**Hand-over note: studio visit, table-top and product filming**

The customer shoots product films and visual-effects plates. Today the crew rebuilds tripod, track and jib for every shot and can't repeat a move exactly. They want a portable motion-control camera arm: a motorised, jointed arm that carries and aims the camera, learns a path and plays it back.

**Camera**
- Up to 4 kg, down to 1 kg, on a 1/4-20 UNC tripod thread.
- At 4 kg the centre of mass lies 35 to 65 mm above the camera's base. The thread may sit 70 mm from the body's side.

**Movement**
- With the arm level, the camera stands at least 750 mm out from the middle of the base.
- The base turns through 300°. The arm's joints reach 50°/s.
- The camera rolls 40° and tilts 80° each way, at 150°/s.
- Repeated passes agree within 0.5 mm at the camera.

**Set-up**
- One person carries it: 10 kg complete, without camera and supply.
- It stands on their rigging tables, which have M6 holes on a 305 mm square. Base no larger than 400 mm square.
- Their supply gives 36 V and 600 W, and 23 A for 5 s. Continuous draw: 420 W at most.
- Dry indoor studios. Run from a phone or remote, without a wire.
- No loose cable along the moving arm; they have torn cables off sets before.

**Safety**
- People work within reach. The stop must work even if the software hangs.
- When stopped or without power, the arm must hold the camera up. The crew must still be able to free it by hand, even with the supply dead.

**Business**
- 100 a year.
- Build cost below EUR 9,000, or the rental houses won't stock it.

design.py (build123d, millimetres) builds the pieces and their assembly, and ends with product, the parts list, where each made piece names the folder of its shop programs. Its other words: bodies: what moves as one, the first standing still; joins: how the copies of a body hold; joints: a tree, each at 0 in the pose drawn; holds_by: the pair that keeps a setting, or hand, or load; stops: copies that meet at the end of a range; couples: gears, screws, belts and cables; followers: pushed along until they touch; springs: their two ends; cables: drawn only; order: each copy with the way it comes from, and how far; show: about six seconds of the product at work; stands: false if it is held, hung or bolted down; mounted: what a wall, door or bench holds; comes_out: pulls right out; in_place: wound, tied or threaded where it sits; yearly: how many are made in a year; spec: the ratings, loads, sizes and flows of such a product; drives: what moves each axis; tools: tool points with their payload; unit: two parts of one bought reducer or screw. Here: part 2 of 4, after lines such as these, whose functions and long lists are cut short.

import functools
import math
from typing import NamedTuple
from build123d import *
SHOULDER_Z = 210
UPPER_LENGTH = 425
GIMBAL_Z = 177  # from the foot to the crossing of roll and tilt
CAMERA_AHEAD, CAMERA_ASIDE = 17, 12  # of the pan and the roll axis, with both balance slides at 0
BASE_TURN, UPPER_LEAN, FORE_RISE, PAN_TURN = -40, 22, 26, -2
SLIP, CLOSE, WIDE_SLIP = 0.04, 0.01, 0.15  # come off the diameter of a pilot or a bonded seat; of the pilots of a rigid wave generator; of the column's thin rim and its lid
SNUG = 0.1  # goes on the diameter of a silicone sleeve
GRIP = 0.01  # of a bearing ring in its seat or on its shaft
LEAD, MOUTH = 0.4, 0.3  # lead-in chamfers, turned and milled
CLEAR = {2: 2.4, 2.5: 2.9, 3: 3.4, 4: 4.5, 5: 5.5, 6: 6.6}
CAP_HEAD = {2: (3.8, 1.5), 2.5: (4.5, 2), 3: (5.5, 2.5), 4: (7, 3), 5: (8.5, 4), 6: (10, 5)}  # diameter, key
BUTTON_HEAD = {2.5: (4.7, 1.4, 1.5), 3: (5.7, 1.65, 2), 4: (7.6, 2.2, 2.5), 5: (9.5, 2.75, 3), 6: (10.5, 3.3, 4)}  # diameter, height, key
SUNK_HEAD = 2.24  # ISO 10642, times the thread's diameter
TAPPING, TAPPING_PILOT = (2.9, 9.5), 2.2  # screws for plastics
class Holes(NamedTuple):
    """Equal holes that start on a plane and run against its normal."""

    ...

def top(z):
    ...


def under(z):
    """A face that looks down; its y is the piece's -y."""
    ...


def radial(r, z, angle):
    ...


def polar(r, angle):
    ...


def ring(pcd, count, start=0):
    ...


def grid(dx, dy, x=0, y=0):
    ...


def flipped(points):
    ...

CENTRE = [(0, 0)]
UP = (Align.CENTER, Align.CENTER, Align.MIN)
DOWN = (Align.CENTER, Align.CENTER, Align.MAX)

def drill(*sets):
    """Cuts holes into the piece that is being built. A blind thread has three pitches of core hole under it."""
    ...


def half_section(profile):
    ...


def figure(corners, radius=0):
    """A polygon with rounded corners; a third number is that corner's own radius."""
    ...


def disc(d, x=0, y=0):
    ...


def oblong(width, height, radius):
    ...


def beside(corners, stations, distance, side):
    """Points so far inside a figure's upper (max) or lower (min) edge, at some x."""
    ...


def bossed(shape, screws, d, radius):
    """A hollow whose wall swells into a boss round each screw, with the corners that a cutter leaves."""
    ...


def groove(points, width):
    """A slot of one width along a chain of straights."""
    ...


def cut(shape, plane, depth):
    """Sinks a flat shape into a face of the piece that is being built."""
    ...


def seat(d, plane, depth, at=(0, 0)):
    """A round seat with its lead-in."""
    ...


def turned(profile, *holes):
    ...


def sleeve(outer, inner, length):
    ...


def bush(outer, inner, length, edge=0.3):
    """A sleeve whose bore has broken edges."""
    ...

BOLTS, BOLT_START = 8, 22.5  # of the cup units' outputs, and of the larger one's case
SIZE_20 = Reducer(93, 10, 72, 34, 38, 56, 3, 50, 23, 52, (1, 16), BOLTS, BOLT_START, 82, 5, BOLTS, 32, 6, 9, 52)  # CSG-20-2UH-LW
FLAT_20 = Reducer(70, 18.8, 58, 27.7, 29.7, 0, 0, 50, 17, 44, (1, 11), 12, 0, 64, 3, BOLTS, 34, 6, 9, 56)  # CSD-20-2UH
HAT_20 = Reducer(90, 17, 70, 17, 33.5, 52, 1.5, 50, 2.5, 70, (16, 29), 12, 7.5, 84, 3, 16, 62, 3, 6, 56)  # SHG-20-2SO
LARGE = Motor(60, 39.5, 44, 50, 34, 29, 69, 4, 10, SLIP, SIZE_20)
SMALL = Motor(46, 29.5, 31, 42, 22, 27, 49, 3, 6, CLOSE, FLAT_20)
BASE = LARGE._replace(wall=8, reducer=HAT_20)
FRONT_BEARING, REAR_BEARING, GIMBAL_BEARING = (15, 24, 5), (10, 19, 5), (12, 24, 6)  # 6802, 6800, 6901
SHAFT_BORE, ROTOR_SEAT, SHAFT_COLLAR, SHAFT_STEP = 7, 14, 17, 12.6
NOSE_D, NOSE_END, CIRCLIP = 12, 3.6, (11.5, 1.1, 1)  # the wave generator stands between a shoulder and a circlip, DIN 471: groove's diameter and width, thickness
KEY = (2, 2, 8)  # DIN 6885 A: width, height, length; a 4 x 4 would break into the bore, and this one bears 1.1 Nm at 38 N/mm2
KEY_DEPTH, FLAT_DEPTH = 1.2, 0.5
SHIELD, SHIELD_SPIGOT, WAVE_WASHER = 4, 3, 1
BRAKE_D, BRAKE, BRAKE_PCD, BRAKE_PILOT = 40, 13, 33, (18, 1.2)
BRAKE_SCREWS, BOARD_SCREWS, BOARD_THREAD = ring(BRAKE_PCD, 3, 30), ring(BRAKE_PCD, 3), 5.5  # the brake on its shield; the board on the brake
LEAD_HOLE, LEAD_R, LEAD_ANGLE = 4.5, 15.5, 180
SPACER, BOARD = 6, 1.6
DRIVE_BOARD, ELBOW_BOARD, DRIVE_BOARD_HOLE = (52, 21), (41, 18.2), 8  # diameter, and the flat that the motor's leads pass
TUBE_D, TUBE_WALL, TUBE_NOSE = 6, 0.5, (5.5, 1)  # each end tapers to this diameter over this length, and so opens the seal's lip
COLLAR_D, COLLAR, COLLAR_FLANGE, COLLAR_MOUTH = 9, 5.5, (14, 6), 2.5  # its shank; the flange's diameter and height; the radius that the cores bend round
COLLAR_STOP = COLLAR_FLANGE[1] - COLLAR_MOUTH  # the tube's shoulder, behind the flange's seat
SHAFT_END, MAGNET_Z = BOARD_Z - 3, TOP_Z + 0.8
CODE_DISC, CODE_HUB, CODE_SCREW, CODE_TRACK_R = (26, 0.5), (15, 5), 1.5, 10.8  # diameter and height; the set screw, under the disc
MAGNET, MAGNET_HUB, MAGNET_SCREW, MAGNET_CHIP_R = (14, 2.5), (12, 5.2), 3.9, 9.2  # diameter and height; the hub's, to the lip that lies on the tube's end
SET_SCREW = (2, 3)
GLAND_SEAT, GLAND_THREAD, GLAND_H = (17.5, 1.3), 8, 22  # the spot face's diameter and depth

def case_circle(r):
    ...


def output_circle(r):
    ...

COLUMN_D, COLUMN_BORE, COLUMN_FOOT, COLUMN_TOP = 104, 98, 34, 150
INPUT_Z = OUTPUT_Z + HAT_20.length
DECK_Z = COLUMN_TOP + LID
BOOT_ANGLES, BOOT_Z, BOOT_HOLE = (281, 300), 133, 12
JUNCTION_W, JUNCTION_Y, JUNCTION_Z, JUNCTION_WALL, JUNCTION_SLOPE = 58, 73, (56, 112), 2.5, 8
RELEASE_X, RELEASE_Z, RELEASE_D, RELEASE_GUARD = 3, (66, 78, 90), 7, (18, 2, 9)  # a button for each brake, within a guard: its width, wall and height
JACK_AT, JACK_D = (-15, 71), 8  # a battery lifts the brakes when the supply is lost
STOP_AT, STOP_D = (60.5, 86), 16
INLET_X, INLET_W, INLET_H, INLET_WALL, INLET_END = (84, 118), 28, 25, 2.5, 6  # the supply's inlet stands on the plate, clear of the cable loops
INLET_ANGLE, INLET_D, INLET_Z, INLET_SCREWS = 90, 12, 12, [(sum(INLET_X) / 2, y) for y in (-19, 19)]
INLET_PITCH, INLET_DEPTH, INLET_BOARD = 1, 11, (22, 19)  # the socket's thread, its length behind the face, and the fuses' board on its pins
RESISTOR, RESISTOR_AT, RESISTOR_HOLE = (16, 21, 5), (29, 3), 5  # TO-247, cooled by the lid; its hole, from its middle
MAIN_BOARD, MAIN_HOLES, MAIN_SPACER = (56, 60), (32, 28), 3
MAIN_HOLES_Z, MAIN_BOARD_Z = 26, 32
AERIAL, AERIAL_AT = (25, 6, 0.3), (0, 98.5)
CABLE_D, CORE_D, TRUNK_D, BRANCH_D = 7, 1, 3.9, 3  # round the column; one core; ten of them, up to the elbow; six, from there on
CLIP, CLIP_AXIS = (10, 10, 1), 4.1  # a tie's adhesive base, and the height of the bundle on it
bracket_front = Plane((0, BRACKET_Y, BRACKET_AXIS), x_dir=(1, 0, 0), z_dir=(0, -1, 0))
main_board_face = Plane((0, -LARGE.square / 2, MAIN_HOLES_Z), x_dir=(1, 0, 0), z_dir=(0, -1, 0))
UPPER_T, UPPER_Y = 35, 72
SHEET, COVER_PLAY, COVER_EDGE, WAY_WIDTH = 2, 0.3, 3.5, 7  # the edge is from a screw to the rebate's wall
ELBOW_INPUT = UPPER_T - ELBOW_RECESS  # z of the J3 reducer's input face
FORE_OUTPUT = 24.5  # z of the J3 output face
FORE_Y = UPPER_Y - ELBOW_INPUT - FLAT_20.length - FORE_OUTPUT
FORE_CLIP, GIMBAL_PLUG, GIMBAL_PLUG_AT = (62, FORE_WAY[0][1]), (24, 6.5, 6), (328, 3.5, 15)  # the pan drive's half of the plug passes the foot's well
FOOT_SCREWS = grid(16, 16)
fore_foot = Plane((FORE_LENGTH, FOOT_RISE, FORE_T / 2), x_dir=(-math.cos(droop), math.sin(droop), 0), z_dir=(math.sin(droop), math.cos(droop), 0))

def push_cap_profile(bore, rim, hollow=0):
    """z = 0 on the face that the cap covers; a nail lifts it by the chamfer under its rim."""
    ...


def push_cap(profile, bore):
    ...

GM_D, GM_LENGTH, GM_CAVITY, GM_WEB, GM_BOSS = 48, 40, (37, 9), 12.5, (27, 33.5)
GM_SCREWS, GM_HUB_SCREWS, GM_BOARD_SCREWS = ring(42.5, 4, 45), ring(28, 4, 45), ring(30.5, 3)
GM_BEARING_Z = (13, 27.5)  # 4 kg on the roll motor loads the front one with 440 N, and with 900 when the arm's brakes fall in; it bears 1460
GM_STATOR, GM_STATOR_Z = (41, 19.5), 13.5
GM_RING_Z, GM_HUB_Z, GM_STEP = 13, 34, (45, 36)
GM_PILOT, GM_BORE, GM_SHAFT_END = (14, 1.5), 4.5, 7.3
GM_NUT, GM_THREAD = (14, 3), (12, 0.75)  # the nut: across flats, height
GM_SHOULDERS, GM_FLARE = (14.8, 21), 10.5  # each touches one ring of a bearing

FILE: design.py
# The locknut clamps both inner rings and their spacer solid; the spacer is ground to suit its pair of bearings, for 40 N of preload.
GM_RING_SPACER = (GM_SHOULDERS[0], GIMBAL_BEARING[0] + 0.1, GM_BEARING_Z[1] - GM_BEARING_Z[0] - GIMBAL_BEARING[2])  # diameter, bore, length
GM_MAGNET, GM_CHIP_R = (18, 10, 2.5), 10.8
SLIP_RING, SLIP_RING_SEAT = (7.9, 20, 4), 8  # a capsule in each hub: diameter, length, stem
GM_BOARD_D, GM_BOARD_Z, GM_BOARD_HOLE, GM_BOARD_FLAT, GM_LEAD_R, GM_LEAD_HOLE = 36, 4.4, 6, 16, 16.5, 3
GM_SPACER = GM_CAVITY[1] - GM_BOARD_Z - BOARD
GM_SEAT, GM_SEAT_END = GIMBAL_BEARING[1] - GRIP, GM_BEARING_Z[0] + GIMBAL_BEARING[2]
gimbal_base_profile = [(GM_CAVITY[0], 0, LEAD), (GM_D, 0, LEAD), (GM_D, GM_WEB, LEAD), (GM_BOSS[0] + 1, GM_WEB), (GM_BOSS[0] + 1, GM_STATOR_Z), (GM_BOSS[0] - SLIP, GM_STATOR_Z),
                       (GM_BOSS[0] - SLIP, GM_BOSS[1], LEAD), (GM_SEAT, GM_BOSS[1], 0.3), (GM_SEAT, GM_BEARING_Z[1]), (GM_SHOULDERS[1], GM_BEARING_Z[1]),
                       (GM_SHOULDERS[1], GM_SEAT_END), (GM_SEAT, GM_SEAT_END), (GM_SEAT, GM_CAVITY[1], 0.3), GM_CAVITY]
gimbal_base_holes = [Holes(under(0), GM_SCREWS, 2.5, 7, "tap", True), Holes(under(GM_CAVITY[1]), flipped(GM_BOARD_SCREWS), 2, GM_WEB - GM_CAVITY[1], "tap"),
                     Holes(under(GM_CAVITY[1]), [polar(GM_LEAD_R, LEAD_ANGLE)], GM_LEAD_HOLE, GM_WEB - GM_CAVITY[1])]


def make_gimbal_motor_base():
    return turned(gimbal_base_profile, *gimbal_base_holes)


GM_THREAD_Z, SLIP_RING_END = (GM_SHAFT_END + GM_MAGNET[2], GM_BEARING_Z[0] + 1), GM_SHAFT_END + SLIP_RING[1]
gimbal_hub_profile = [(GM_BORE, SLIP_RING_END), (SLIP_RING_SEAT, SLIP_RING_END), (SLIP_RING_SEAT, GM_SHAFT_END, 0.2), (GM_MAGNET[1] - SLIP, GM_SHAFT_END, 0.2),
                      (GM_MAGNET[1] - SLIP, GM_THREAD_Z[0]), (GM_THREAD[0] - CLOSE, GM_THREAD_Z[0], 0.5), (GIMBAL_BEARING[0] - CLOSE, GM_BOSS[1]), (GM_SHOULDERS[0], GM_BOSS[1]),
                      (GM_SHOULDERS[0], GM_HUB_Z), (GM_STEP[0] - SLIP, GM_HUB_Z, LEAD), (GM_STEP[0] - SLIP, GM_STEP[1]), (GM_D, GM_STEP[1]), (GM_D, GM_LENGTH, 0.8), (GM_PILOT[0] - SLIP, GM_LENGTH),
                      (GM_PILOT[0] - SLIP, GM_LENGTH + GM_PILOT[1], LEAD), (GM_FLARE, GM_LENGTH + GM_PILOT[1]), (GM_BORE, GM_LENGTH + GM_PILOT[1] - (GM_FLARE - GM_BORE) / 2)]
gimbal_hub_holes = Holes(top(GM_LENGTH), GM_HUB_SCREWS, 3, GM_LENGTH - GM_HUB_Z, "tap")


def make_gimbal_hub():
    return turned(gimbal_hub_profile, gimbal_hub_holes)


def spacer_profile(stock=0):
    d, bore, length = GM_RING_SPACER
    return [(bore, -stock, 0.2 + stock), (d, -stock), (d, length + stock), (bore, length + stock, 0.2 + stock)]


def make_bearing_spacer():
    return turned(spacer_profile())


HUB_SQUARE, PILOT_WAY = GM_HUB_SCREWS[0][0], (GM_PILOT[0] + 0.1, GM_PILOT[1] + 0.5)  # half the screws' square; width, depth


def balance_slots(travel, width=CLEAR[3]):
    """Two slots for a hub's four screws, where the hub may stand from and to along x."""
    return [groove([(travel[0] - HUB_SQUARE, y), (travel[1] + HUB_SQUARE, y)], width) for y in (-HUB_SQUARE, HUB_SQUARE)]


def hub_way(travel, width):
    return groove([(x, 0) for x in travel], width)


MOUNT_NECK, MOUNT_H, MOUNT_D = (37, 9), 12, 52  # its flange stands proud of the motor
mount_profile = [(10, 0, LEAD), (MOUNT_NECK[0], 0, 0.8), MOUNT_NECK, (MOUNT_D, MOUNT_NECK[1], LEAD), (MOUNT_D, MOUNT_H, 0.8), (GM_CAVITY[0] - SLIP, MOUNT_H), (GM_CAVITY[0] - SLIP, MOUNT_H + 1.5, LEAD),
                 (GM_CAVITY[0] - 3, MOUNT_H + 1.5), (GM_CAVITY[0] - 3, MOUNT_H - 2), (10, MOUNT_H - 2, LEAD)]
mount_holes = [Holes(top(MOUNT_H), GM_SCREWS, CLEAR[2.5], MOUNT_H - MOUNT_NECK[1]), Holes(top(MOUNT_H - 2), FOOT_SCREWS, 4, MOUNT_H - 2, "tap")]


def make_gimbal_mount():
    return turned(mount_profile, *mount_holes)


# ---------------------------------------------------------------- pan arm and box: z = 0 at the gimbal's foot, the lens looks along -x
PAN_Z, PAN_W, PAN_T = MOUNT_H + GM_LENGTH, 30, 10
BOX_X, BOX_Z, BOX_W, BOX_R, BOX_WALL, BOX_FRONT, BOX_LID = (136, 194), (99, 198), 50, 4, 1.5, 4, 3
BOX_INNER_R, PORT, PORT_AT = 14, (7.5, 11.5, 2.2), (154, 142)  # the opening takes a Micro-USB plug with its grip; x, z
PAN_SIDE = [(-24, PAN_Z), (38, PAN_Z, 6), (44, PAN_Z - 5, 2), (66, PAN_Z - 3, 20), (BOX_X[0], 95), (BOX_X[0], 141), (108, 141, 5), (108, 106, 8), (40, PAN_Z + PAN_T, 25), (-24, PAN_Z + PAN_T, 3)]
PAN_HOLLOW = [(34.5, 54.5, 3.1), (110.5, 104.5, 8), (110.5, 138, 3.2), (122, 138, 3.2), (122, 89, 8), (66, 52, 12), (55, 54.5, 20)]
PAN_HOLLOW_DEPTH = 27.5
PAN_COVER_X, PAN_COVER_LUG, PAN_SHEET, PAN_BOSS = (31, 130), 49, 1.5, 5.6  # the cover closes the hollow to a box, and its lug clears the hub
PAN_SCREWS = [*beside(PAN_SIDE, (52, 77, 102), PAN_BOSS / 2, max), *beside(PAN_SIDE, (80, 102, 124), PAN_BOSS / 2, min), (57, 51), (126, 125)]
PAN_TUNNEL = ([(0, 0), (47, 0)], 7, 7)  # line, width, depth
PAN_TRAVEL = (-2, 28)  # of the hub under the arm: it balances cameras from 4 kg down to 0.6
PAN_HEADS = (6.2, 1.8)  # the hub's screws lie sunk under the camera's swing: width, depth
PAD_SCREWS, PAD_CABLE, PAD_WALL = grid(16, 14, 0, 115), (0, 133), BOX_X[0] - PAN_HOLLOW[3][0]  # y, z
pad_face = Plane.YZ.offset(BOX_X[0])
pan_pad_holes = [Holes(pad_face, PAD_SCREWS, 4, 9, "tap", True), Holes(pad_face, [PAD_CABLE], 6, PAD_WALL)]
far_side = Plane.XZ.offset(-PAN_W / 2)
pan_cover_threads = Holes(Plane((0, PAN_W / 2 - PAN_SHEET, 0), x_dir=(1, 0, 0), z_dir=(0, 1, 0)), flipped(PAN_SCREWS), 2.5, 6, "tap", True)


def pan_cover_field(play=0):
    return Pos(sum(PAN_COVER_X) / 2, BOX_Z[0]) * oblong(PAN_COVER_X[1] - PAN_COVER_X[0] - 2 * play, 2 * BOX_Z[0], 1)


def make_pan_arm():
    with BuildPart() as arm:
        extrude(Plane.XZ * figure(PAN_SIDE), amount=PAN_W / 2, both=True)
        cut(pan_cover_field(), far_side, -PAN_SHEET)
        cut(bossed(figure(PAN_HOLLOW), PAN_SCREWS, PAN_BOSS, 3.05), far_side, -PAN_HOLLOW_DEPTH)
        cut(groove(*PAN_TUNNEL[:2]), under(PAN_Z), PAN_TUNNEL[2])
        cut(hub_way(PAN_TRAVEL, PILOT_WAY[0]), under(PAN_Z), PILOT_WAY[1])
        cut(hub_way(PAN_TRAVEL, GM_D + 1), top(PAN_Z), PAN_T)
        for slot, recess in zip(balance_slots(PAN_TRAVEL), balance_slots(PAN_TRAVEL, PAN_HEADS[0])):
            cut(slot, under(PAN_Z), PAN_T)
            cut(recess, top(PAN_Z + PAN_T - PAN_HEADS[1]), -PAN_T)
        drill(*pan_pad_holes, pan_cover_threads)
    return arm.part


def make_pan_arm_cover():
    with BuildPart() as cover:
        with BuildSketch():
            add(figure(PAN_SIDE))
            add(pan_cover_field(COVER_PLAY), mode=Mode.INTERSECT)
            with Locations((PAN_COVER_LUG, PAN_Z)):
                Rectangle(GM_D, PAN_T, align=Align.MAX, mode=Mode.SUBTRACT)
        extrude(amount=PAN_SHEET)
        drill(Holes(top(PAN_SHEET), PAN_SCREWS, CLEAR[2.5], PAN_SHEET))
    return cover.part


BOX_MID, BOX_H = sum(BOX_Z) / 2, BOX_Z[1] - BOX_Z[0]
box_floor, box_rim = Plane.YZ.offset(BOX_X[0] + BOX_FRONT), Plane.YZ.offset(BOX_X[1])
CONTROLLER, CONTROLLER_Z, CONTROLLER_HOLES, CONTROLLER_SPACER = (45, 40), 132, (24, 32), 11  # its sockets face the lid
port_face = Plane((PORT_AT[0], -BOX_W / 2, PORT_AT[1]), x_dir=(1, 0, 0), z_dir=(0, -1, 0))
box_holes = [Holes(box_floor, [(y, GIMBAL_Z + z) for y, z in GM_SCREWS], CLEAR[2.5], BOX_FRONT), Holes(box_floor, PAD_SCREWS, CLEAR[4], BOX_FRONT), Holes(box_floor, [PAD_CABLE], 6, BOX_FRONT),
             Holes(box_floor, grid(*CONTROLLER_HOLES, 0, CONTROLLER_Z), 2.5, BOX_FRONT, "tap"),
             Holes(box_rim, grid(BOX_W - 2 * BOX_R, BOX_H - 2 * BOX_R, 0, BOX_MID), 2.5, 7, "tap", True)]


def box_outline(inset=0, radius=BOX_R):
    with BuildSketch() as outline:
        with Locations((0, BOX_MID)):
            RectangleRounded(BOX_W - 2 * inset, BOX_H - 2 * inset, radius)
    return outline.sketch


def make_gimbal_box():
    with BuildPart() as box:
        extrude(pad_face * box_outline(), amount=BOX_X[1] - BOX_X[0])
        cut(box_outline(BOX_WALL, BOX_INNER_R), box_rim, BOX_X[1] - BOX_X[0] - BOX_FRONT)
        cut(oblong(*PORT), port_face, BOX_WALL)
        cut(disc(30, 0, GIMBAL_Z), box_floor, BOX_FRONT)
        drill(*box_holes)
    return box.part


box_lid_holes = Holes(box_rim.offset(BOX_LID), box_holes[-1].at, CLEAR[2.5], BOX_LID, counterbore=(5.2, 1.4))


def make_gimbal_box_lid():
    with BuildPart() as lid:
        extrude(box_rim * box_outline(), amount=BOX_LID)
        fillet(lid.faces().sort_by(Axis.X)[-1].edges(), 1)
        extrude(box_rim * box_outline(BOX_WALL + 0.3, BOX_INNER_R - 0.3), amount=-2.5)
        cut(box_outline(BOX_WALL + 2, BOX_INNER_R - 2), box_rim.offset(1), 3.5)
        drill(box_lid_holes)
    return lid.part


# ---------------------------------------------------------------- roll arm: the origin at the crossing of roll and tilt
ROLL_X, TILT_Y = BOX_X[0] + CAMERA_AHEAD - GM_LENGTH, CAMERA_ASIDE - 103  # the roll hub's face, the tilt motor's back
BAND_T, BAND_Z, BAND_R, BAND_EYE = 8, (-25, 9), 42, 25
ROLL_TRAVEL, ROLL_EYE_LENGTH, ROLL_CABLE_WAY = (-16, 24), 8, 7  # of the hub behind the arm: the lighter and narrower the camera, the nearer the bend
ROLL_NOSE = (40, 30)  # the slots run on in it: its end and height
BAND_GROOVE = (4, 4, 25)  # width, depth, diameter of its run-out
RING_LEAD, BAND_CABLE_X, BAND_BEAD_Y = 0.85, ROLL_X - 6, -25  # one lead of a slip ring; the six as a bundle in the groove, and the first bead that holds it
roll_inner = Plane((ROLL_X - BAND_T, 0, 0), x_dir=(0, 1, 0), z_dir=(-1, 0, 0))
roll_face = Plane.YZ.offset(ROLL_X)
tilt_outer = Plane.XZ.offset(BAND_T - TILT_Y)
roll_eye_holes = Holes(tilt_outer, GM_SCREWS, CLEAR[2.5], BAND_T, counterbore=(5, 2.8))
TILT_CAP_SEAT = 20
TICKS, TICK = [[(-26 - 2.5 * k, BAND_Z[0] + z) for z in (3, 6)] for k in range(-7, 10)], (1, 0.3)  # the roll slide's scale; width, depth


def band_plan(sunk=0):
    """The roll arm seen from above, from so far under its outer face to its inner face."""
    x, y, t = ROLL_X, TILT_Y - BAND_T, BAND_T
    return figure([(x - sunk, 0), (x - sunk, y + sunk, BAND_R - sunk), (0, y + sunk), (0, y + t), (x - t, y + t, BAND_R - t), (x - t, 0)])


def band_eye(side, longer=0):
    """A round end, blended into the band that leaves it to that side."""
    with BuildSketch() as eye:
        add(hub_way((0, side * longer), 2 * BAND_EYE) if longer else disc(2 * BAND_EYE))
        with Locations((side * (40 + longer) / 2, BAND_Z[0])):
            Rectangle(40 + longer, BAND_Z[1] - BAND_Z[0], align=(Align.CENTER, Align.MIN))
        fillet(eye.vertices().sort_by_distance((side * (BAND_EYE + longer), BAND_Z[1], 0))[0], 12)
        if longer:
            add(Pos(ROLL_NOSE[0] / 2, 0) * oblong(*ROLL_NOSE, 6))
            fillet([eye.vertices().sort_by_distance((BAND_EYE - 5, z * ROLL_NOSE[1] / 2, 0))[0] for z in (-1, 1)], 8)
    return eye.sketch


def band_groove():
    _, depth, run_out = BAND_GROOVE
    reach = BAND_T - depth + run_out / 2
    with BuildSketch() as way:
        add(band_plan(BAND_T - depth))
        with Locations((ROLL_X - reach, 0), (0, TILT_Y - BAND_T + reach)):
            Circle(run_out / 2)
    return way.sketch


def make_roll_arm():
    with BuildPart() as arm:
        extrude(top(BAND_Z[0]) * band_plan(), amount=BAND_Z[1] - BAND_Z[0])
        extrude(roll_face * band_eye(-1, ROLL_EYE_LENGTH), amount=-BAND_T)
        extrude(tilt_outer * band_eye(1), amount=-BAND_T)
        cut(band_groove(), top(BAND_GROOVE[0] / 2), BAND_GROOVE[0])
        cut(hub_way(ROLL_TRAVEL, PILOT_WAY[0]), roll_face, PILOT_WAY[1])
        for slot in (hub_way(ROLL_TRAVEL, ROLL_CABLE_WAY), *balance_slots(ROLL_TRAVEL)):
            cut(slot, roll_face, BAND_T)
        for tick in TICKS:
            cut(groove(tick, TICK[0]), roll_face, TICK[1])
        seat(TILT_CAP_SEAT, tilt_outer, BAND_T)
        drill(roll_eye_holes)
    return arm.part


tilt_cap_profile = push_cap_profile(TILT_CAP_SEAT, 2 * BAND_EYE)


def make_tilt_cap():
    return push_cap(tilt_cap_profile, TILT_CAP_SEAT)


# ---------------------------------------------------------------- tilt arm and cradle: the origin at the camera's centre, on the tilt axis
HANGER_Y, HANGER_T, HANGER_EYE = TILT_Y + GM_LENGTH - CAMERA_ASIDE, 8, 21
HANGER_BACK = 4  # the arm is so much thicker beside its motor
CRADLE_X, CRADLE_Z, CRADLE_END = (-41, 9), (-68, -56), 17
CRADLE_MID, CRADLE_ROOT = sum(CRADLE_X) / 2, HANGER_Y + HANGER_T + 0.2
TONGUE, TONGUE_TOP = (20, 7), -22  # the cradle's tongue runs in a groove of the arm, which keeps it square: width, thickness
TONGUE_X, GROOVE_Y = CRADLE_X[0] + (TONGUE[0] - SLIP) / 2, CRADLE_ROOT - TONGUE[1]
BALANCE, BALANCE_Z = (-24, 18), -31  # the cradle's travel: 4 kg balances with its centre 30 to 75 above its base; its screw
# In the lowest 12 of that travel, with a sideways slide at its end, the program keeps the roll within 10 degrees, clear of the pan arm.
CRADLE_CHAMFER = 3  # its front edge clears the pan arm at the lowest setting
hanger_outer = Plane.XZ.offset(-HANGER_Y)
hanger_back = hanger_outer.offset(HANGER_BACK)
hanger_inner = Plane((0, HANGER_Y + HANGER_T, 0), x_dir=(-1, 0, 0), z_dir=(0, 1, 0))
hanger_holes = Holes(hanger_inner, GM_HUB_SCREWS, CLEAR[3], HANGER_T, counterbore=(6, 3.2))
HANGER_WAY = ([(0, 0), (0, -30)], 3.5, 4.5)  # line, width, depth
HANGER_BAY = [(-17, -80), (6, -80), (6, -27, 5.5), (-17, -27, 5.5)]  # for the slack of the sensor's cable
HANGER_CABLE = HANGER_T - HANGER_WAY[2] + HANGER_WAY[1] / 2  # from the hub's face


def make_tilt_arm():
    front, rear, low, floor = CRADLE_X[0] - 4, CRADLE_X[1] + 1, CRADLE_Z[0] - 1, Plane.XZ.offset(-GROOVE_Y)
    with BuildPart() as arm:
        with BuildSketch(hanger_back):
            add(figure([polar(HANGER_EYE, 123), (front, -4, 12), (front, low, 3), (rear, low, 3), polar(HANGER_EYE, -9)]))
            Circle(HANGER_EYE)
            add(groove([(TONGUE_X, BALANCE_Z + z) for z in BALANCE], CLEAR[5]), mode=Mode.SUBTRACT)
        extrude(amount=-HANGER_T - HANGER_BACK)
        cut(disc(GM_D + 2), hanger_back, HANGER_BACK)
        seat(GM_PILOT[0], hanger_outer, HANGER_T)
        cut(Pos(TONGUE_X, 0) * oblong(TONGUE[0], -3 * low, 1), floor, TONGUE[1])
        cut(figure(HANGER_BAY), floor, TONGUE[1])
        cut(groove(*HANGER_WAY[:2]), hanger_outer.offset(HANGER_WAY[2] - HANGER_T), HANGER_WAY[2])
        drill(hanger_holes)
    return arm.part


DOVETAIL, LAND, JAW_H, JAW_HOOK = 38, 0.5, 4, 3  # Arca-type dovetail: 38 wide, 45 degree flanks
THROAT = DOVETAIL / 2 + LAND
JAW_LENGTH, JAW_BACK = 40, THROAT + 8
CLAMP_Z = CRADLE_Z[1] - 4
GUIDE_X, GUIDE_PIN = [CRADLE_MID + s * 15 for s in (-1, 1)], (4, 28)  # pressed into the jaw, they slide in the clamp base
SPRING_X, SPRING_SEATS = [CRADLE_MID + s * 7.5 for s in (-1, 1)], (8, 1.5)  # depths in clamp base and jaw
SPRING_D, SPRING_WIRE, SPRING_COILS, SPRING_FREE = 4, 0.4, 12, 23
SPRING_TOP, SPRING_FITTED = THROAT + SPRING_SEATS[1], sum(SPRING_SEATS) + THROAT - CRADLE_END
POD_AT, POD, POD_SCREWS = (-26, -23), (30, 22, 11), 23  # it lies across the cradle
# The clamp slides sideways on the cradle, so a camera may reach from 55 to 80 beyond its tripod socket toward the tilt arm.
BED_Z, BED_END, SIDEWAYS = -61, -6.5, 25
SLIDE_AT, SLIDE_RIB, SLIDE_END = (-1, -44), (14, 3), -51  # its screw; the rib that guides it, width and height
CAMERA_PLATE_X, CAMERA_PLATE_T, PAD_T = (-56, 48), 10, 1
STOP_X, STOP_Y = (CAMERA_PLATE_X[0] + 4, CAMERA_PLATE_X[1] - 4), -11.5  # two screw heads keep a loosened plate from sliding out
STOP_WAY = ([(CRADLE_X[0] - 4, STOP_Y), (CRADLE_X[0] + 11, STOP_Y)], 6, 2)  # line, width, depth
clamp_tip = Plane((0, CRADLE_END, 0), x_dir=(-1, 0, 0), z_dir=(0, 1, 0))
tongue_thread = Holes(Plane.XZ.offset(-GROOVE_Y), [(TONGUE_X, BALANCE_Z)], 5, TONGUE[1], "tap")
slide_thread = Holes(top(CRADLE_Z[1]), [SLIDE_AT], 5, CRADLE_Z[1] - BED_Z + SLIDE_RIB[1] - 0.2, "tap")
clamp_end_holes = [Holes(clamp_tip, [(-CRADLE_MID, CLAMP_Z)], 4, 12, "tap", True), Holes(clamp_tip, [(-x, CLAMP_Z) for x in GUIDE_X], GUIDE_PIN[0] + 0.03, 19, "ream", True),
                   Holes(clamp_tip, [(-x, CLAMP_Z) for x in SPRING_X], SPRING_D + 0.3, SPRING_SEATS[0], "flat")]
cradle_pod_holes = Holes(under(CRADLE_Z[0]), flipped([(POD_AT[0] - 4, POD_AT[1] + s * POD_SCREWS / 2) for s in (-1, 1)]), 2, BED_Z - CRADLE_Z[0], "tap")
CRADLE_WAY, CRADLE_NOTCH = ([(CRADLE_MID, HANGER_Y), (CRADLE_MID, -44), POD_AT], 4, 5), 11  # the notch lets the cable in, and frees the tongue's corner
SLIDE_SLOT = [SLIDE_AT, (SLIDE_AT[0], SLIDE_AT[1] + SIDEWAYS)]


def make_cradle():
    low = CRADLE_Z[0]
    with BuildPart() as cradle:
        with Locations((CRADLE_X[0], CRADLE_ROOT, low)):
            Box(CRADLE_X[1] - CRADLE_X[0], BED_END - CRADLE_ROOT, BED_Z - low, align=Align.MIN)
        with Locations((CRADLE_X[0], GROOVE_Y, low)):
            Box(TONGUE[0] - SLIP, TONGUE[1], TONGUE_TOP - low, align=Align.MIN)
        chamfer(cradle.faces().sort_by(Axis.Z)[0].edges().group_by(Axis.X)[0], CRADLE_CHAMFER)
        cut(disc(CRADLE_NOTCH, CRADLE_X[0] + TONGUE[0] - SLIP + CRADLE_NOTCH / 2, CRADLE_ROOT), top(BED_Z), BED_Z - low)
        cut(groove([(SLIDE_AT[0], y) for y in (CRADLE_ROOT, BED_END)], SLIDE_RIB[0]), top(BED_Z), SLIDE_RIB[1])
        cut(groove(SLIDE_SLOT, CLEAR[5]), top(BED_Z), BED_Z - low)
        cut(groove(*CRADLE_WAY[:2]), top(low), -CRADLE_WAY[2])
        drill(tongue_thread, cradle_pod_holes)
    return cradle.part


def make_clamp_base():
    """The camera plate's bed and its fixed jaw."""
    (low, high), block = CRADLE_Z, BED_END + 0.5
    with BuildPart() as clamp:
        section = figure([(SLIDE_END, BED_Z), (block, BED_Z), (block, low), (CRADLE_END, low), (CRADLE_END, high), (-THROAT, high), (JAW_HOOK - THROAT, high + JAW_HOOK),
                          (JAW_HOOK - THROAT, high + JAW_H), (-JAW_BACK, high + JAW_H), (-JAW_BACK, high), (SLIDE_END, high)])
        extrude(Plane.YZ.offset(CRADLE_X[0]) * section, amount=CRADLE_X[1] - CRADLE_X[0])
        with BuildSketch(top(BED_Z)):
            with Locations((SLIDE_AT[0], SLIDE_END)):
                RectangleRounded(SLIDE_RIB[0] - SLIP, block - SLIDE_END - 10.5, 2, align=(Align.CENTER, Align.MIN))
        extrude(amount=0.2 - SLIDE_RIB[1])
        cut(groove(*STOP_WAY[:2]), top(high), STOP_WAY[2])
        drill(slide_thread, *clamp_end_holes)
    return clamp.part


jaw_throat = Plane.XZ.offset(-THROAT)
jaw_holes = [Holes(jaw_throat, [(CRADLE_MID, CLAMP_Z)], CLEAR[4], JAW_BACK - THROAT), Holes(jaw_throat, [(x, CLAMP_Z) for x in GUIDE_X], GUIDE_PIN[0] - 0.02, JAW_BACK - THROAT, "ream"),
             Holes(jaw_throat, [(x, CLAMP_Z) for x in SPRING_X], SPRING_D + 0.3, SPRING_SEATS[1], "flat")]


def make_clamp_jaw():
    """It runs square on two pins and touches only the camera plate's flank; two springs open it."""
    low, high = CRADLE_Z
    with BuildPart() as jaw:
        section = figure([(THROAT, low), (JAW_BACK, low), (JAW_BACK, high + JAW_H), (THROAT - JAW_HOOK, high + JAW_H), (THROAT - JAW_HOOK, high + JAW_HOOK), (THROAT, high)])
        extrude(Plane.YZ.offset(CRADLE_MID) * section, amount=JAW_LENGTH / 2, both=True)
        drill(*jaw_holes)
    return jaw.part


def make_jaw_spring():
    return sleeve(SPRING_D, SPRING_D - 2 * SPRING_WIRE, SPRING_FITTED)


TRIPOD_THREAD, TRIPOD_SOCKET, TRIPOD_X = (6.35, 1.27), (11, 6.5), 22  # 1/4-20 UNC, in the steel bush of the camera's body
CAMERA_SCREW_X, CAMERA_SCREW_HEAD, CAMERA_SCREW_NECK, CAMERA_SCREW_TIP = 28, (14, 4.5), 4.6, 4.5
CAMERA_SLOT, CAMERA_RECESS = ([(-26, 0), (38, 0)], 5), (15, 5)  # the screw's neck is captive in the slot, and its head lies sunk
CAMERA_Z, CAMERA_SCREW_REACH = CRADLE_Z[1] + CAMERA_PLATE_T + PAD_T, CAMERA_PLATE_T - CAMERA_RECESS[1] + PAD_T
PLATE_NECK = THROAT - JAW_HOOK - 0.5
slot_entry = Holes(top(CAMERA_Z - PAD_T), CAMERA_SLOT[0][:1], TRIPOD_THREAD[0], CAMERA_PLATE_T - CAMERA_RECESS[1], "tap")  # the screw is turned in here
plate_stops = Holes(under(CRADLE_Z[1]), [(x, -STOP_Y) for x in STOP_X], 3, 6, "tap", True)
PLATE_TRAVEL = [CRADLE_X[1] - STOP_X[1] + BUTTON_HEAD[3][0] / 2, STOP_WAY[0][1][0] - STOP_X[0] + (STOP_WAY[1] - BUTTON_HEAD[3][0]) / 2]


def make_camera_plate():
    low = CRADLE_Z[1]
    with BuildPart() as plate:
        side = [(DOVETAIL / 2, low), (DOVETAIL / 2, low + LAND), (PLATE_NECK, low + THROAT - PLATE_NECK), (PLATE_NECK, low + CAMERA_PLATE_T)]
        extrude(Plane.YZ.offset(CAMERA_PLATE_X[0]) * figure(side + [(-y, z) for y, z in side[::-1]]), amount=CAMERA_PLATE_X[1] - CAMERA_PLATE_X[0])
        cut(groove(*CAMERA_SLOT), top(low + CAMERA_PLATE_T), CAMERA_PLATE_T)
        cut(groove(CAMERA_SLOT[0], CAMERA_RECESS[0]), top(low), -CAMERA_RECESS[1])
        drill(slot_entry, plate_stops)
    return plate.part


def make_camera_pad():
    with BuildPart() as pad:
        with BuildSketch():
            with Locations((sum(CAMERA_PLATE_X) / 2, 0)):
                RectangleRounded(CAMERA_PLATE_X[1] - CAMERA_PLATE_X[0] - 4, 2 * PLATE_NECK - 2, 3)
            add(groove(CAMERA_SLOT[0], TRIPOD_THREAD[0] + 1.25), mode=Mode.SUBTRACT)
        extrude(amount=PAD_T)
    return pad.part


def make_sensor_pod():
    """Hangs under the cradle from z = 0; its two bosses clamp the inertial sensor's board."""
    with BuildPart() as pod:
        with BuildSketch():
            RectangleRounded(POD[0] + 2, POD[1] + 2, 3)
        extrude(amount=-POD[2])
        chamfer(pod.faces().sort_by(Axis.Z)[0].edges(), 1.2)
        with BuildSketch():
            RectangleRounded(POD[0] - 1, POD[1] - 1, 1.5)
        extrude(amount=1.8 - POD[2], mode=Mode.SUBTRACT)
        with Locations(*[(s * POD_SCREWS / 2, 4, -BOARD) for s in (-1, 1)]):
            Cylinder(3.2, POD[2] - BOARD - 1.5, align=DOWN)
        drill(pod_holes)
    return pod.part


pod_holes = Holes(under(-POD[2]), [(s * POD_SCREWS / 2, -4) for s in (-1, 1)], CLEAR[2], POD[2], counterbore=(4.4, 2))


# ---------------------------------------------------------------- circuit boards, bare
def board(outline, screws, screw_d, *others):
    with BuildPart() as piece:
        extrude(outline, amount=BOARD)
        drill(*[Holes(top(BOARD), [at], d, BOARD) for at, d in [*[(at, screw_d) for at in screws], *others]])
    return piece.part


MAIN_SCREWS = grid(*MAIN_HOLES, 0, MAIN_HOLES_Z - MAIN_BOARD_Z)
SENSOR_BOARD, SENSOR_SCREWS, SENSOR_HOLE = (POD[0] - 1.6, POD[1] - 1.6), [(s * POD_SCREWS / 2, -4) for s in (-1, 1)], 3.2
# where cables are plugged in: radius and angle on the round boards, but x and y for the brake, the gimbal's motor and sensor, and on all other boards
DRIVE_IN, DRIVE_MOTOR, DRIVE_BRAKE = (16, 300), (12.5, LEAD_ANGLE), (-15.5, 11.9)
ELBOW_IN, ELBOW_OUT, ELBOW_MOTOR, PLUG_H = (13.3, 60), (13.8, 308), (13.6, LEAD_ANGLE), 7
GM_IN, GM_OUT, GM_MOTOR, GM_SENSOR = (12.5, 60), (12.5, 300), (-11.5, 3.5), (-11.5, -3.8)
MAIN_PLUGS = {"supply": (20, -26.6), "base": (0.75, -24.3), "shoulder": (0.75, -12.6), "trunk": (0.75, -3), "outside stop": (23.5, 7), "stop": (-7.5, 6.5), "resistor": (4.2, 6.6),
              "release": (-23.7, -23.3)}
INLET_PADS, INLET_PAD_Y, INLET_PINS, INLET_HOLES = {"plus": 3, "minus": -3, "A": -8.5, "B": 8.5}, 6.5, grid(4.2, 4.2), (1.8, 2.15, 0.7)  # for the socket's pins, the supply's cores and the stop's
CONTROLLER_PLUGS = {"pan": (0, 0), "roll": (0, 12)}
SENSOR_PLUG, AERIAL_PLUG = (0, -6), (6, 25)


def flatted(d, flat):
    with BuildSketch() as outline:
        Circle(d / 2)
        with Locations((-flat, 0)):
            Rectangle(d, d, align=(Align.MAX, Align.CENTER), mode=Mode.SUBTRACT)
    return outline.sketch


def make_joint_drive_board():
    return board(flatted(*DRIVE_BOARD), BOARD_SCREWS, 2.7, ((0, 0), DRIVE_BOARD_HOLE))


def make_elbow_drive_board():
    return board(flatted(*ELBOW_BOARD), BOARD_SCREWS, 2.7, ((0, 0), DRIVE_BOARD_HOLE))


def make_inlet_board():
    pin, heavy, light = INLET_HOLES
    return board(oblong(*INLET_BOARD, 1), INLET_PINS, pin, *[((x, INLET_PAD_Y), d) for x, d in zip(INLET_PADS.values(), (heavy, heavy, light, light))])


def make_gimbal_drive_board():
    return board(flatted(GM_BOARD_D, GM_BOARD_FLAT), GM_BOARD_SCREWS, 2.2, ((0, 0), GM_BOARD_HOLE))


def make_main_board():
    return board(oblong(*MAIN_BOARD, 2), MAIN_SCREWS, 2.7)


def make_gimbal_controller():
    return board(oblong(*CONTROLLER, 3), grid(*CONTROLLER_HOLES), 2.7)


def make_sensor_board():
    return board(oblong(*SENSOR_BOARD, 1.5), SENSOR_SCREWS, 2.2, ((0, 0), SENSOR_HOLE))


# ---------------------------------------------------------------- bought parts
def socket(key, z, depth):
    with BuildSketch(top(z)) as hexagon:
        RegularPolygon(key / 2, 6, major_radius=False)
    extrude(hexagon.sketch, amount=-depth, mode=Mode.SUBTRACT)


@functools.cache
def cap_screw(d, length):
    head, key = CAP_HEAD[d]
    with BuildPart() as screw:
        revolve(half_section([(0, -length), (d, -length, 0.12 * d), (d, 0), (head, 0), (head, d, 0.09 * d), (0, d)]), Axis.Z)
        socket(key, d, 0.55 * d)
    return screw.part


@functools.cache
def button_screw(d, length):
    head, high, key = BUTTON_HEAD[d]
    with BuildPart() as screw:
        revolve(half_section([(0, -length), (d, -length, 0.12 * d), (d, 0), (head, 0), (head, 0.15 * high), (0.85 * head, 0.6 * high), (0.5 * head, high), (0, high)]), Axis.Z)
        socket(key, high, 0.6 * high)
    return screw.part


@functools.cache
def sunk_screw(d, length):
    head = SUNK_HEAD * d
    with BuildPart() as screw:
        revolve(half_section([(0, -length), (d, -length, 0.1 * d), (d, (d - head) / 2), (head, 0), (0, 0)]), Axis.Z)
        socket(BUTTON_HEAD[d][2], 0, 0.44 * d)
    return screw.part


def tapping_screw():
    d, length = TAPPING
    with BuildPart() as screw:
        revolve(half_section([(0, -length), (0.6, -length), (d, 2.3 - length), (d, 0), (5.5, 0), (5.5, 1.4), (3.6, 2.4), (0, 2.4)]), Axis.Z)
        for size in ((3, 0.7), (0.7, 3)):
            cut(oblong(*size, 0.2), top(2.4), 1.4)
    return screw.part


def set_screw(d, length):
    with BuildPart() as screw:
        revolve(half_section([(0, -length), (d, -length, 0.12 * d), (d, 0), (0, 0)]), Axis.Z)
        socket(0.45 * d, 0, 0.58 * d)
    return screw.part

def thumb_screw(d, length, head, high):
    with BuildPart() as screw:
        revolve(half_section([(0, -length), (d, -length, 0.1 * d), (d, 0), (2 * d, 0), (2 * d, 1.5), (head, 1.5, 0.5), (head, high, 0.8), (0, high)]), Axis.Z)
        with PolarLocations(head / 2 + 0.5, 16):
            Cylinder(1, high, align=UP, mode=Mode.SUBTRACT)
    return screw.part


def bearing_rings(bore, outside, width):
    middle = bore + 0.35 * (outside - bore)
    return bush(middle - 0.25, bore, width), turned([(middle + 0.25, 0), (outside, 0, 0.3), (outside, width, 0.3), (middle + 0.25, width)])


def o_ring(bore, cord):
    with BuildPart() as seal:
        Torus((bore + cord) / 2, cord / 2)
    return seal.part


def reducer_case(r):
    """Circular spline and the crossed roller bearing's outer ring."""
    face = [(r.cup_d, r.pilot), (r.seal_d - 0.4, r.pilot), (r.seal_d - 0.4, r.pilot - 0.8), (r.seal_d + 2.4, r.pilot - 0.8), (r.seal_d + 2.4, r.pilot)]
    face += [(r.pilot_d - SLIP, r.pilot, 0.3), (r.pilot_d - SLIP, 0)] if r.pilot else []
    flange_d = r.flange_d - (SLIP if r.pilot else CLOSE)
    profile = [*face, (flange_d, 0, LEAD), (flange_d, -r.flange, LEAD), (r.body_d - SLIP, -r.flange), (r.body_d - SLIP, -r.body, LEAD),
               (r.output_d + 0.06, -r.body), (r.output_d + 0.06, -r.cup), (r.cup_d, -r.cup)]
    holes = [Holes(top(0), case_circle(r), CLEAR[r.case_screw], r.flange)]
    return turned(profile, *holes, *([Holes(top(0), ring(r.case_pcd, BOLTS), r.case_screw, r.flange)] if r is SIZE_20 else []))


def reducer_output(r):
    """Flexspline and the crossed roller bearing's inner ring."""
    floor = -r.cup + (0.5 if r.cup_d > r.output_d else -0.5)
    profile = [(10, -r.length), (r.output_d - SLIP, -r.length, LEAD), (r.output_d - SLIP, floor), (r.cup_d - 0.4, floor), (r.cup_d - 0.4, -1), (r.cup_d - 1.4, -1), (r.cup_d - 1.4, floor + 0.5), (10, floor + 0.5)]
    return turned(profile, Holes(under(-r.length), output_circle(r), r.output_screw, r.output_thread))


def hat_case(r=HAT_20):
    """A hat unit's flexspline and the crossed roller bearing's outer ring."""
    profile = [(r.cup_d - 1.4, -r.hub[1]), (r.cup_d - 0.4, -r.hub[1]), (r.cup_d - 0.4, -r.cup), (r.body_d + 0.06, -r.cup), (r.body_d + 0.06, -r.body), (r.flange_d - SLIP, -r.flange, LEAD),
               (r.flange_d - SLIP, 0, LEAD), (r.seal_d + 2.4, 0), (r.seal_d + 2.4, -0.8), (r.seal_d - 0.4, -0.8), (r.seal_d - 0.4, 0), (r.pilot_d, 0, 0.3), (r.pilot_d, -r.pilot - 0.2), (r.cup_d - 1.4, -r.pilot - 0.2)]
    return turned(profile, Holes(top(0), case_circle(r), CLEAR[r.case_screw], r.flange))


def hat_output(r=HAT_20):
    """Its circular spline and the bearing's inner ring."""
    end, seal_d = -r.length, SIZE_20.seal_d
    profile = [(r.cup_d, end), (seal_d - 0.4, end), (seal_d - 0.4, end + 0.8), (seal_d + 2.4, end + 0.8), (seal_d + 2.4, end), (r.output_d - SLIP, end, LEAD),
               (r.output_d - SLIP, -r.cup - 0.05), (r.cup_d, -r.cup - 0.05)]
    return turned(profile, Holes(under(end), output_circle(r), r.output_screw, r.output_thread))


def wave_generator(r):
    """Its hub lies toward the shaft's nose, a hat unit's toward the motor."""
    (near, far), cam_d, hub_d = r.hub, r.cup_d - 1.6, NOSE_D + 8
    first, second = (hub_d, cam_d) if r is HAT_20 else (cam_d, hub_d)
    with BuildPart() as cam:
        revolve(half_section([(NOSE_D, -near, 0.3), (first, -near), (first, -(near + far) / 2), (second, -(near + far) / 2), (second, -far), (NOSE_D, -far)]), Axis.Z)
        Box(NOSE_D / 2 - KEY_DEPTH + KEY[1] + 0.1, KEY[0], far, align=(Align.MIN, Align.CENTER, Align.MAX), mode=Mode.SUBTRACT)
    return cam.part


def circlip():
    d, _, thick = CIRCLIP
    with BuildPart() as clip:
        with BuildSketch():
            with Locations((-0.35, 0)):
                Circle(d / 2 + 1.35)
            with Locations(*[(d / 2 + 1.2, y) for y in (-2, 2)]):
                Circle(1.7)
                Circle(0.85, mode=Mode.SUBTRACT)
            Circle(d / 2, mode=Mode.SUBTRACT)
            Rectangle(d, 1, align=(Align.MIN, Align.CENTER), mode=Mode.SUBTRACT)
        extrude(amount=thick)
    return clip.part


def lip_seal(bore, outside, width):
    """Its lip is drawn 0.1 into the shaft."""
    return turned([(bore - 0.2, 0.3 * width), (bore + 0.6, 0), (outside + SNUG, 0), (outside + SNUG, width, 0.2), (bore + 1.2, width)])


def clip_bush():
    """z = 0 under the board."""
    hole, bore = DRIVE_BOARD_HOLE, TUBE_D
    return turned([(bore, -0.5, 0.3), (hole + 1.6, -0.5), (hole + 1.6, 0), (hole, 0), (hole, BOARD), (hole + 0.7, BOARD), (hole - 0.3, BOARD + 0.5), (bore, BOARD + 0.5)])


code_screw = Holes(radial(CODE_HUB[0] / 2, -CODE_SCREW, 0), CENTRE, SET_SCREW[0], SET_SCREW[1])
magnet_screw = Holes(radial(MAGNET_HUB[0] / 2, MAGNET_SCREW, 0), CENTRE, SET_SCREW[0], SET_SCREW[1] + 0.5)


def code_disc():
    """z = 0 on the shaft's end."""
    (d, thick), (hub, long), bore = CODE_DISC, CODE_HUB, REAR_BEARING[0]
    return turned([(bore, -long, 0.3), (hub, -long), (hub, 0), (d, 0), (d, thick), (SHAFT_BORE + 0.4, thick), (SHAFT_BORE + 0.4, 0), (bore, 0)], code_screw)


def hub_magnet():
    """The hub's lip keeps the cable off the tube's edge."""
    (d, high), (hub, long), bore, way = MAGNET, MAGNET_HUB, TUBE_D, TUBE_D - 2 * TUBE_WALL
    return turned([(bore, 0, 0.3), (d, 0), (d, high), (hub, high), (hub, long + 0.6, 0.3), (way, long + 0.6, 0.4), (way, long), (bore, long)], magnet_screw)


def slip_ring():
    """Its housing, which turns with the hub, and its stem; z = 0 at the hub's end."""
    (d, long, stem), foot = SLIP_RING, GM_BOARD_Z - GM_SHAFT_END
    return (turned([(stem + 0.06, 0), (d, 0), (d, long, 0.3), (0, long), (0, long - 1), (stem + 0.06, long - 1)]),
            turned([(0, foot), (stem, foot, 0.3), (stem, long - 1.05), (0, long - 1.05)]))


def power_resistor():
    """z = 0 on its cooled face; the origin in its hole."""
    with BuildPart() as body:
        with Locations((0, RESISTOR_HOLE)):
            Box(*RESISTOR, align=DOWN)
        drill(Holes(Plane.XY, CENTRE, CLEAR[3], RESISTOR[2]))
    return body.part


def dowel_pin(d, length):
    return turned([(0, 0), (d, 0, 0.4), (d, length, 0.4), (0, length)])


def stator(outer, inner, length, teeth, end_turns, outward=False):
    """A laminated stack with its slots and the rings of its end turns."""
    with BuildPart() as stack:
        revolve(half_section([(inner + 3, 0), (outer - 2.5, 0), (outer - 2.5, end_turns), (outer, end_turns), (outer, length - end_turns), (outer - 2.5, length - end_turns), (outer - 2.5, length),
                              (inner + 3, length), (inner + 3, length - end_turns), (inner, length - end_turns), (inner, end_turns), (inner + 3, end_turns)]), Axis.Z)
        with PolarLocations((outer if outward else inner) / 2, teeth):
            Box(1.6, 1.5, length, align=UP, mode=Mode.SUBTRACT)
    return stack.part


def arm_stator(m):
    with BuildPart() as stack:
        add(stator(m.stator_d - SLIP, m.rotor_d + 1, m.stator, 12, 3))
        with BuildSketch():  # the collar that stands on the housing's shoulder
            Circle((m.stator_d - SLIP) / 2)
            Circle(m.stator_d / 2 - 2, mode=Mode.SUBTRACT)
        extrude(amount=3)
    return stack.part


def gimbal_stator():
    with BuildPart() as stack:
        add(stator(GM_STATOR[0], GM_BOSS[0], GM_STATOR[1], 12, 2, outward=True))
        with BuildSketch():
            Circle(GM_BOSS[0] / 2 + 2)
            Circle(GM_BOSS[0] / 2, mode=Mode.SUBTRACT)
        extrude(amount=2)
    return stack.part


def gimbal_rotor():
    """A steel ring lined with magnets."""
    inner, (step_d, step_z) = GM_STATOR[0] + 0.8, GM_STEP
    return turned([(44, GM_RING_Z), (GM_D, GM_RING_Z, 0.3), (GM_D, step_z), (step_d, step_z), (step_d, GM_HUB_Z - 2), (inner, GM_HUB_Z - 2), (inner, GM_STATOR_Z + 1), (44, GM_STATOR_Z + 1)])


brake_holes = Holes(top(BRAKE), BRAKE_SCREWS, CLEAR[2.5], BRAKE, counterbore=(5, 2.7))
brake_threads = Holes(top(BRAKE), BOARD_SCREWS, 2.5, BOARD_THREAD)


def brake_body():
    with BuildPart() as body:
        revolve(half_section([(BRAKE_PILOT[0], 0, 0.3), (BRAKE_D, 0), (BRAKE_D, BRAKE, 0.5), (16, BRAKE), (16, 4.2), (25.4, 4.2), (25.4, 1.8), (BRAKE_PILOT[0], 1.8)]), Axis.Z)
        drill(brake_holes, brake_threads)
        cut(groove([polar(LEAD_R, LEAD_ANGLE), polar(BRAKE_D, LEAD_ANGLE)], 4.6), top(BRAKE), BRAKE)
    return body.part


def brake_disc():
    """It floats on the shaft's flat."""
    d, start, end = REAR_BEARING[0], BRAKE_PILOT[1] + 0.4, 9
    with BuildPart() as rotor:
        revolve(half_section([(d, start), (15, start), (15, 2), (25, 2), (25, 4), (15, 4), (15, end), (d, end)]), Axis.Z)
        with Locations((d / 2 - FLAT_DEPTH + 0.02, 0, start)):
            Box(1, 5, end - start, align=(Align.MIN, Align.CENTER, Align.MIN))
    return rotor.part


def waved_washer():
    """Drawn 0.2 into the shield that it presses on."""
    outer, inner, sheet = REAR_BEARING[1] - 0.3, 15, 0.2
    crest, half = WAVE_WASHER + 0.2, outer / 2
    with BuildPart() as washer:
        with BuildSketch(Plane.XZ):
            with BuildLine():
                over = ThreePointArc((-half, sheet), (0, crest), (half, sheet))
                below = ThreePointArc((-half, 0), (0, crest - sheet), (half, 0))
                Line(over @ 0, below @ 0)
                Line(over @ 1, below @ 1)
            make_face()
        extrude(amount=half, both=True)
        add(sleeve(outer, inner, crest + 1), mode=Mode.INTERSECT)
    return washer.part


def bearing_nut():
    (flats, high), d = GM_NUT, GM_THREAD[0]
    with BuildPart() as nut:
        with BuildSketch():
            RegularPolygon(flats / 2, 6, major_radius=False)
        extrude(amount=high)
        add(turned([(d, 0), (flats + 2.2, 0, 0.7), (flats + 2.2, high - 0.7), (flats + 0.2, high), (d, high)]), mode=Mode.INTERSECT)
    return nut.part


def shaft_key():
    with BuildPart() as key:
        with BuildSketch():
            SlotOverall(KEY[2], KEY[0])
        extrude(amount=KEY[1])
    return key.part


def gland():
    with BuildPart() as body:
        revolve(half_section([(CABLE_D, -GLAND_THREAD), (12, -GLAND_THREAD), (12, 5.5), (16.8, 5.5), (16.8, 16), (15.9, 18), (12, GLAND_H), (CABLE_D, GLAND_H)]), Axis.Z)
        with BuildSketch():
            RegularPolygon(7.5, 6, major_radius=False)
            Circle(CABLE_D / 2, mode=Mode.SUBTRACT)
        extrude(amount=3.5)
    return body.part


def grommet(hole, bore, wall):
    """z = 0 on the wall's outside."""
    return turned([(bore, 1.2), (hole + 2.4, 1.2, 0.5), (hole + 2.4, 0), (hole, 0), (hole, -wall), (hole + 1.6, -wall), (hole, -wall - 1.2), (bore, -wall - 1.2)])


BOOT_OUT, BOOT_DROP = 6.5, 15


def cable_boot():
    """A right-angle strain relief; its outlet points along -x."""
    with BuildPart() as boot:
        revolve(half_section([(0, BOOT_OUT + 5.5), (14, BOOT_OUT + 5.5, 3), (14, 0), (BOOT_HOLE, 0), (BOOT_HOLE, -3.4), (BOOT_HOLE + 1.6, -3.4), (BOOT_HOLE - 1, -5), (0, -5)]), Axis.Z)
        with Locations(Pos(0, 0, BOOT_OUT) * Rot(0, -90, 0)):
            Cylinder(5, BOOT_DROP, align=UP)
            Cylinder(CABLE_D / 2, BOOT_DROP, align=UP, mode=Mode.SUBTRACT)
        with Locations((0, 0, BOOT_OUT + 2)):
            Cylinder(4, BOOT_OUT + 7, align=DOWN, mode=Mode.SUBTRACT)
    return boot.part


def stop_button():
    return turned([(0, -22), (STOP_D - 2, -22), (STOP_D - 2, -8), (STOP_D, -8), (STOP_D, 0), (STOP_D + 3, 0), (STOP_D + 3, 3), (12, 3), (12, 8), (24, 8), (24, 15, 3), (0, 15)])


def aerial():
    with BuildPart() as film:
        Box(*AERIAL, align=DOWN)
    return film.part


def supply_socket():
    return turned([(0, -INLET_DEPTH), (INLET_D - 3, -INLET_DEPTH), (INLET_D - 3, -INLET_END), (INLET_D, -INLET_END), (INLET_D, 0), (INLET_D + 3, 0), (INLET_D + 3, 2), (INLET_D, 2), (INLET_D, 8), (INLET_D - 2.5, 8), (INLET_D - 2.5, 2), (0, 2)])


def push_button():
    """z = 0 on the panel's outside."""
    with BuildPart() as button:
        revolve(half_section([(0, -14), (9.5, -14), (9.5, -JUNCTION_WALL), (RELEASE_D, -JUNCTION_WALL), (RELEASE_D, 3), (4, 3), (4, 8, 0.4), (0, 8)]), Axis.Z)
        with Locations(*[(x, 0, -14) for x in (-2.25, 2.25)]):
            Box(1.5, 0.6, 5.1, align=DOWN)
    return button.part


def battery_jack():
    return turned([(0, -13), (6.5, -13), (6.5, -8), (JACK_D, -8), (JACK_D, 0), (10, 0), (10, 2), (5.6, 2), (5.6, -7), (2, -7), (2, 0.5), (0, 0.5)])


def cable_clip(bundle):
    """An adhesive base with its tie drawn round a bundle that runs along x."""
    with BuildPart() as clip:
        Box(*CLIP, align=UP)
        with BuildSketch(Plane.YZ):
            Rectangle(3, CLIP_AXIS, align=(Align.CENTER, Align.MIN))
            with Locations((0, CLIP_AXIS)):
                Circle(bundle / 2 + 1)
                Circle(bundle / 2, mode=Mode.SUBTRACT)
        extrude(amount=1.25, both=True)
    return clip.part


def inline_plug():
    with BuildPart() as pair:
        Box(*GIMBAL_PLUG)
        fillet(pair.edges().filter_by(Axis.X), 2)
    return pair.part


def panel_nut(d, high=2.5):
    with BuildPart() as nut:
        with BuildSketch():
            RegularPolygon(d / 2 + 1, 12, major_radius=False)
            Circle(d / 2, mode=Mode.SUBTRACT)
        extrude(amount=high)
    return nut.part


def camera_screw():
    """z = 0 under its head; a coin turns it."""
    (head, high), d, neck = CAMERA_SCREW_HEAD, TRIPOD_THREAD[0], CAMERA_SCREW_REACH
    with BuildPart() as screw:
        revolve(half_section([(0, -neck - CAMERA_SCREW_TIP), (d, -neck - CAMERA_SCREW_TIP, 0.6), (d, -neck), (CAMERA_SCREW_NECK, -neck), (CAMERA_SCREW_NECK, 0), (head, 0), (head, high, 0.5), (0, high)]), Axis.Z)
        cut(oblong(2 * head, 2.2, 1), top(high), 2)
    return screw.part


def camera():
    """The payload: a stills camera with a zoom lens. z = 0 under its body, the lens along -x."""
    lens = Plane((-8, 0, 39), x_dir=(0, 1, 0), z_dir=(-1, 0, 0))
    with BuildPart() as body:
        extrude(figure([(54, -53, 9), (54, 74, 12), (-34, 74, 14), (-34, 44, 12), (-8, 40, 4), (-8, -53, 12)]), amount=78)
        fillet(body.faces().filter_by(Axis.Z).edges(), 3)
        loft([top(z) * Pos(x, 0) * oblong(length, width, 9) for z, x, length, width in ((70, 16, 72, 62), (93, 20, 74, 48), (106, 26, 46, 26))], ruled=True)
        extrude(Plane.YZ.offset(40) * Pos(0, 81) * oblong(36, 24, 8), amount=27)  # eyecup
        cut(Pos(0, 81) * oblong(20, 13, 3), Plane.YZ.offset(67), 4)
        extrude(Plane.YZ.offset(53) * Pos(-2, 34) * oblong(82, 56, 3), amount=4)  # screen
        extrude(top(105) * Pos(34, 0) * oblong(20, 18, 1), amount=4)  # flash shoe
        with Locations((30, -40, 77), (34, 48, 77), (-16, 58, 77)):  # dials
            Cylinder(9, 8, align=UP)
        revolve(lens.location * half_section([(0, -2), (58, -2), (58, 22), (67, 25), (67, 34), (70, 35), (70, 56), (67, 57), (67, 62), (72, 66), (72, 88, 1), (66, 88), (62, 82), (0, 82)]), Axis(lens.origin, lens.z_dir))
        drill(Holes(under(0), [(TRIPOD_X, 0)], *TRIPOD_SOCKET))
    return body.part


# ---------------------------------------------------------------- where the links stand
def frame(origin, x_dir, z_dir):
    return Plane(origin, x_dir=x_dir, z_dir=z_dir).location


world, turret = Location(), Rot(0, 0, BASE_TURN)
upper = turret * Pos(0, 0, SHOULDER_Z) * Rot(0, UPPER_LEAN, 0) * frame((0, UPPER_Y, 0), (0, 0, 1), (0, -1, 0))
elbow = turret * Pos(0, 0, SHOULDER_Z) * Rot(0, UPPER_LEAN, 0) * Pos(0, 0, UPPER_LENGTH) * Rot(0, FORE_RISE - UPPER_LEAN, 0)
fore = elbow * frame((0, FORE_Y, 0), (-1, 0, 0), (0, 1, 0))
foot = fore * fore_foot.location
pan = foot * Rot(0, 0, PAN_TURN)
head = pan * Pos(-CAMERA_AHEAD, 0, GIMBAL_Z)
hung = head * Pos(0, CAMERA_ASIDE, 0)
bracket = turret * Pos(0, 0, DECK_Z)

motors = [turret * Pos(0, 0, INPUT_Z + BASE.wall) * Rot(0, 0, 180), bracket * bracket_front.location, upper * frame((UPPER_LENGTH, 0, ELBOW_INPUT - SMALL.wall), (0, -1, 0), (0, 0, -1))]
sizes = [BASE, LARGE, SMALL]
tails = [place * Pos(0, 0, m.length) for place, m in zip(motors, sizes)]
ends = [place * Rot(0, 0, turn) for place, turn in zip(tails, (180, 0, 0))]
inputs = [place * Pos(0, 0, -m.wall) for place, m in zip(motors, sizes)]
outputs = [inputs[0] * Rot(0, 0, -BASE_TURN), inputs[1] * Rot(0, 0, 90 - UPPER_LEAN), fore * Pos(0, 0, FORE_OUTPUT + FLAT_20.length)]
collars = [place * Pos(0, 0, -m.reducer.length - COLLAR) for place, m in zip(inputs, sizes)]
tubes = [place * Pos(0, 0, -COLLAR_STOP) for place in collars]
code_discs, magnets = [tail * Pos(0, 0, SHAFT_END) for tail in tails], [end * Pos(0, 0, MAGNET_Z) * Rot(0, 0, turn) for end, turn in zip(ends, (90, 90, -120))]
shoulder_cap, elbow_cover = ends[1] * Pos(0, 0, SHIELD), ends[2] * Pos(0, 0, SHIELD)
gimbals = [foot * Pos(0, 0, MOUNT_H), head * frame((ROLL_X + GM_LENGTH, 0, 0), (0, 1, 0), (-1, 0, 0)), head * frame((0, TILT_Y, 0), (1, 0, 0), (0, 1, 0))]
hubs = [pan * Pos(0, 0, MOUNT_H), *gimbals[1:]]
gimbal_boards = [place * Pos(0, 0, GM_BOARD_Z + BOARD) * Rot(180, 0, 0) for place in gimbals]
main_board = motors[0] * main_board_face.location * Pos(0, MAIN_BOARD_Z - MAIN_HOLES_Z, MAIN_SPACER)
controller = pan * frame((BOX_X[0] + BOX_FRONT + CONTROLLER_SPACER, 0, CONTROLLER_Z), (0, 1, 0), (1, 0, 0))
resistor = turret * Pos(*RESISTOR_AT, COLUMN_TOP)
pod = hung * Pos(*POD_AT, CRADLE_Z[0]) * Rot(0, 0, 90)
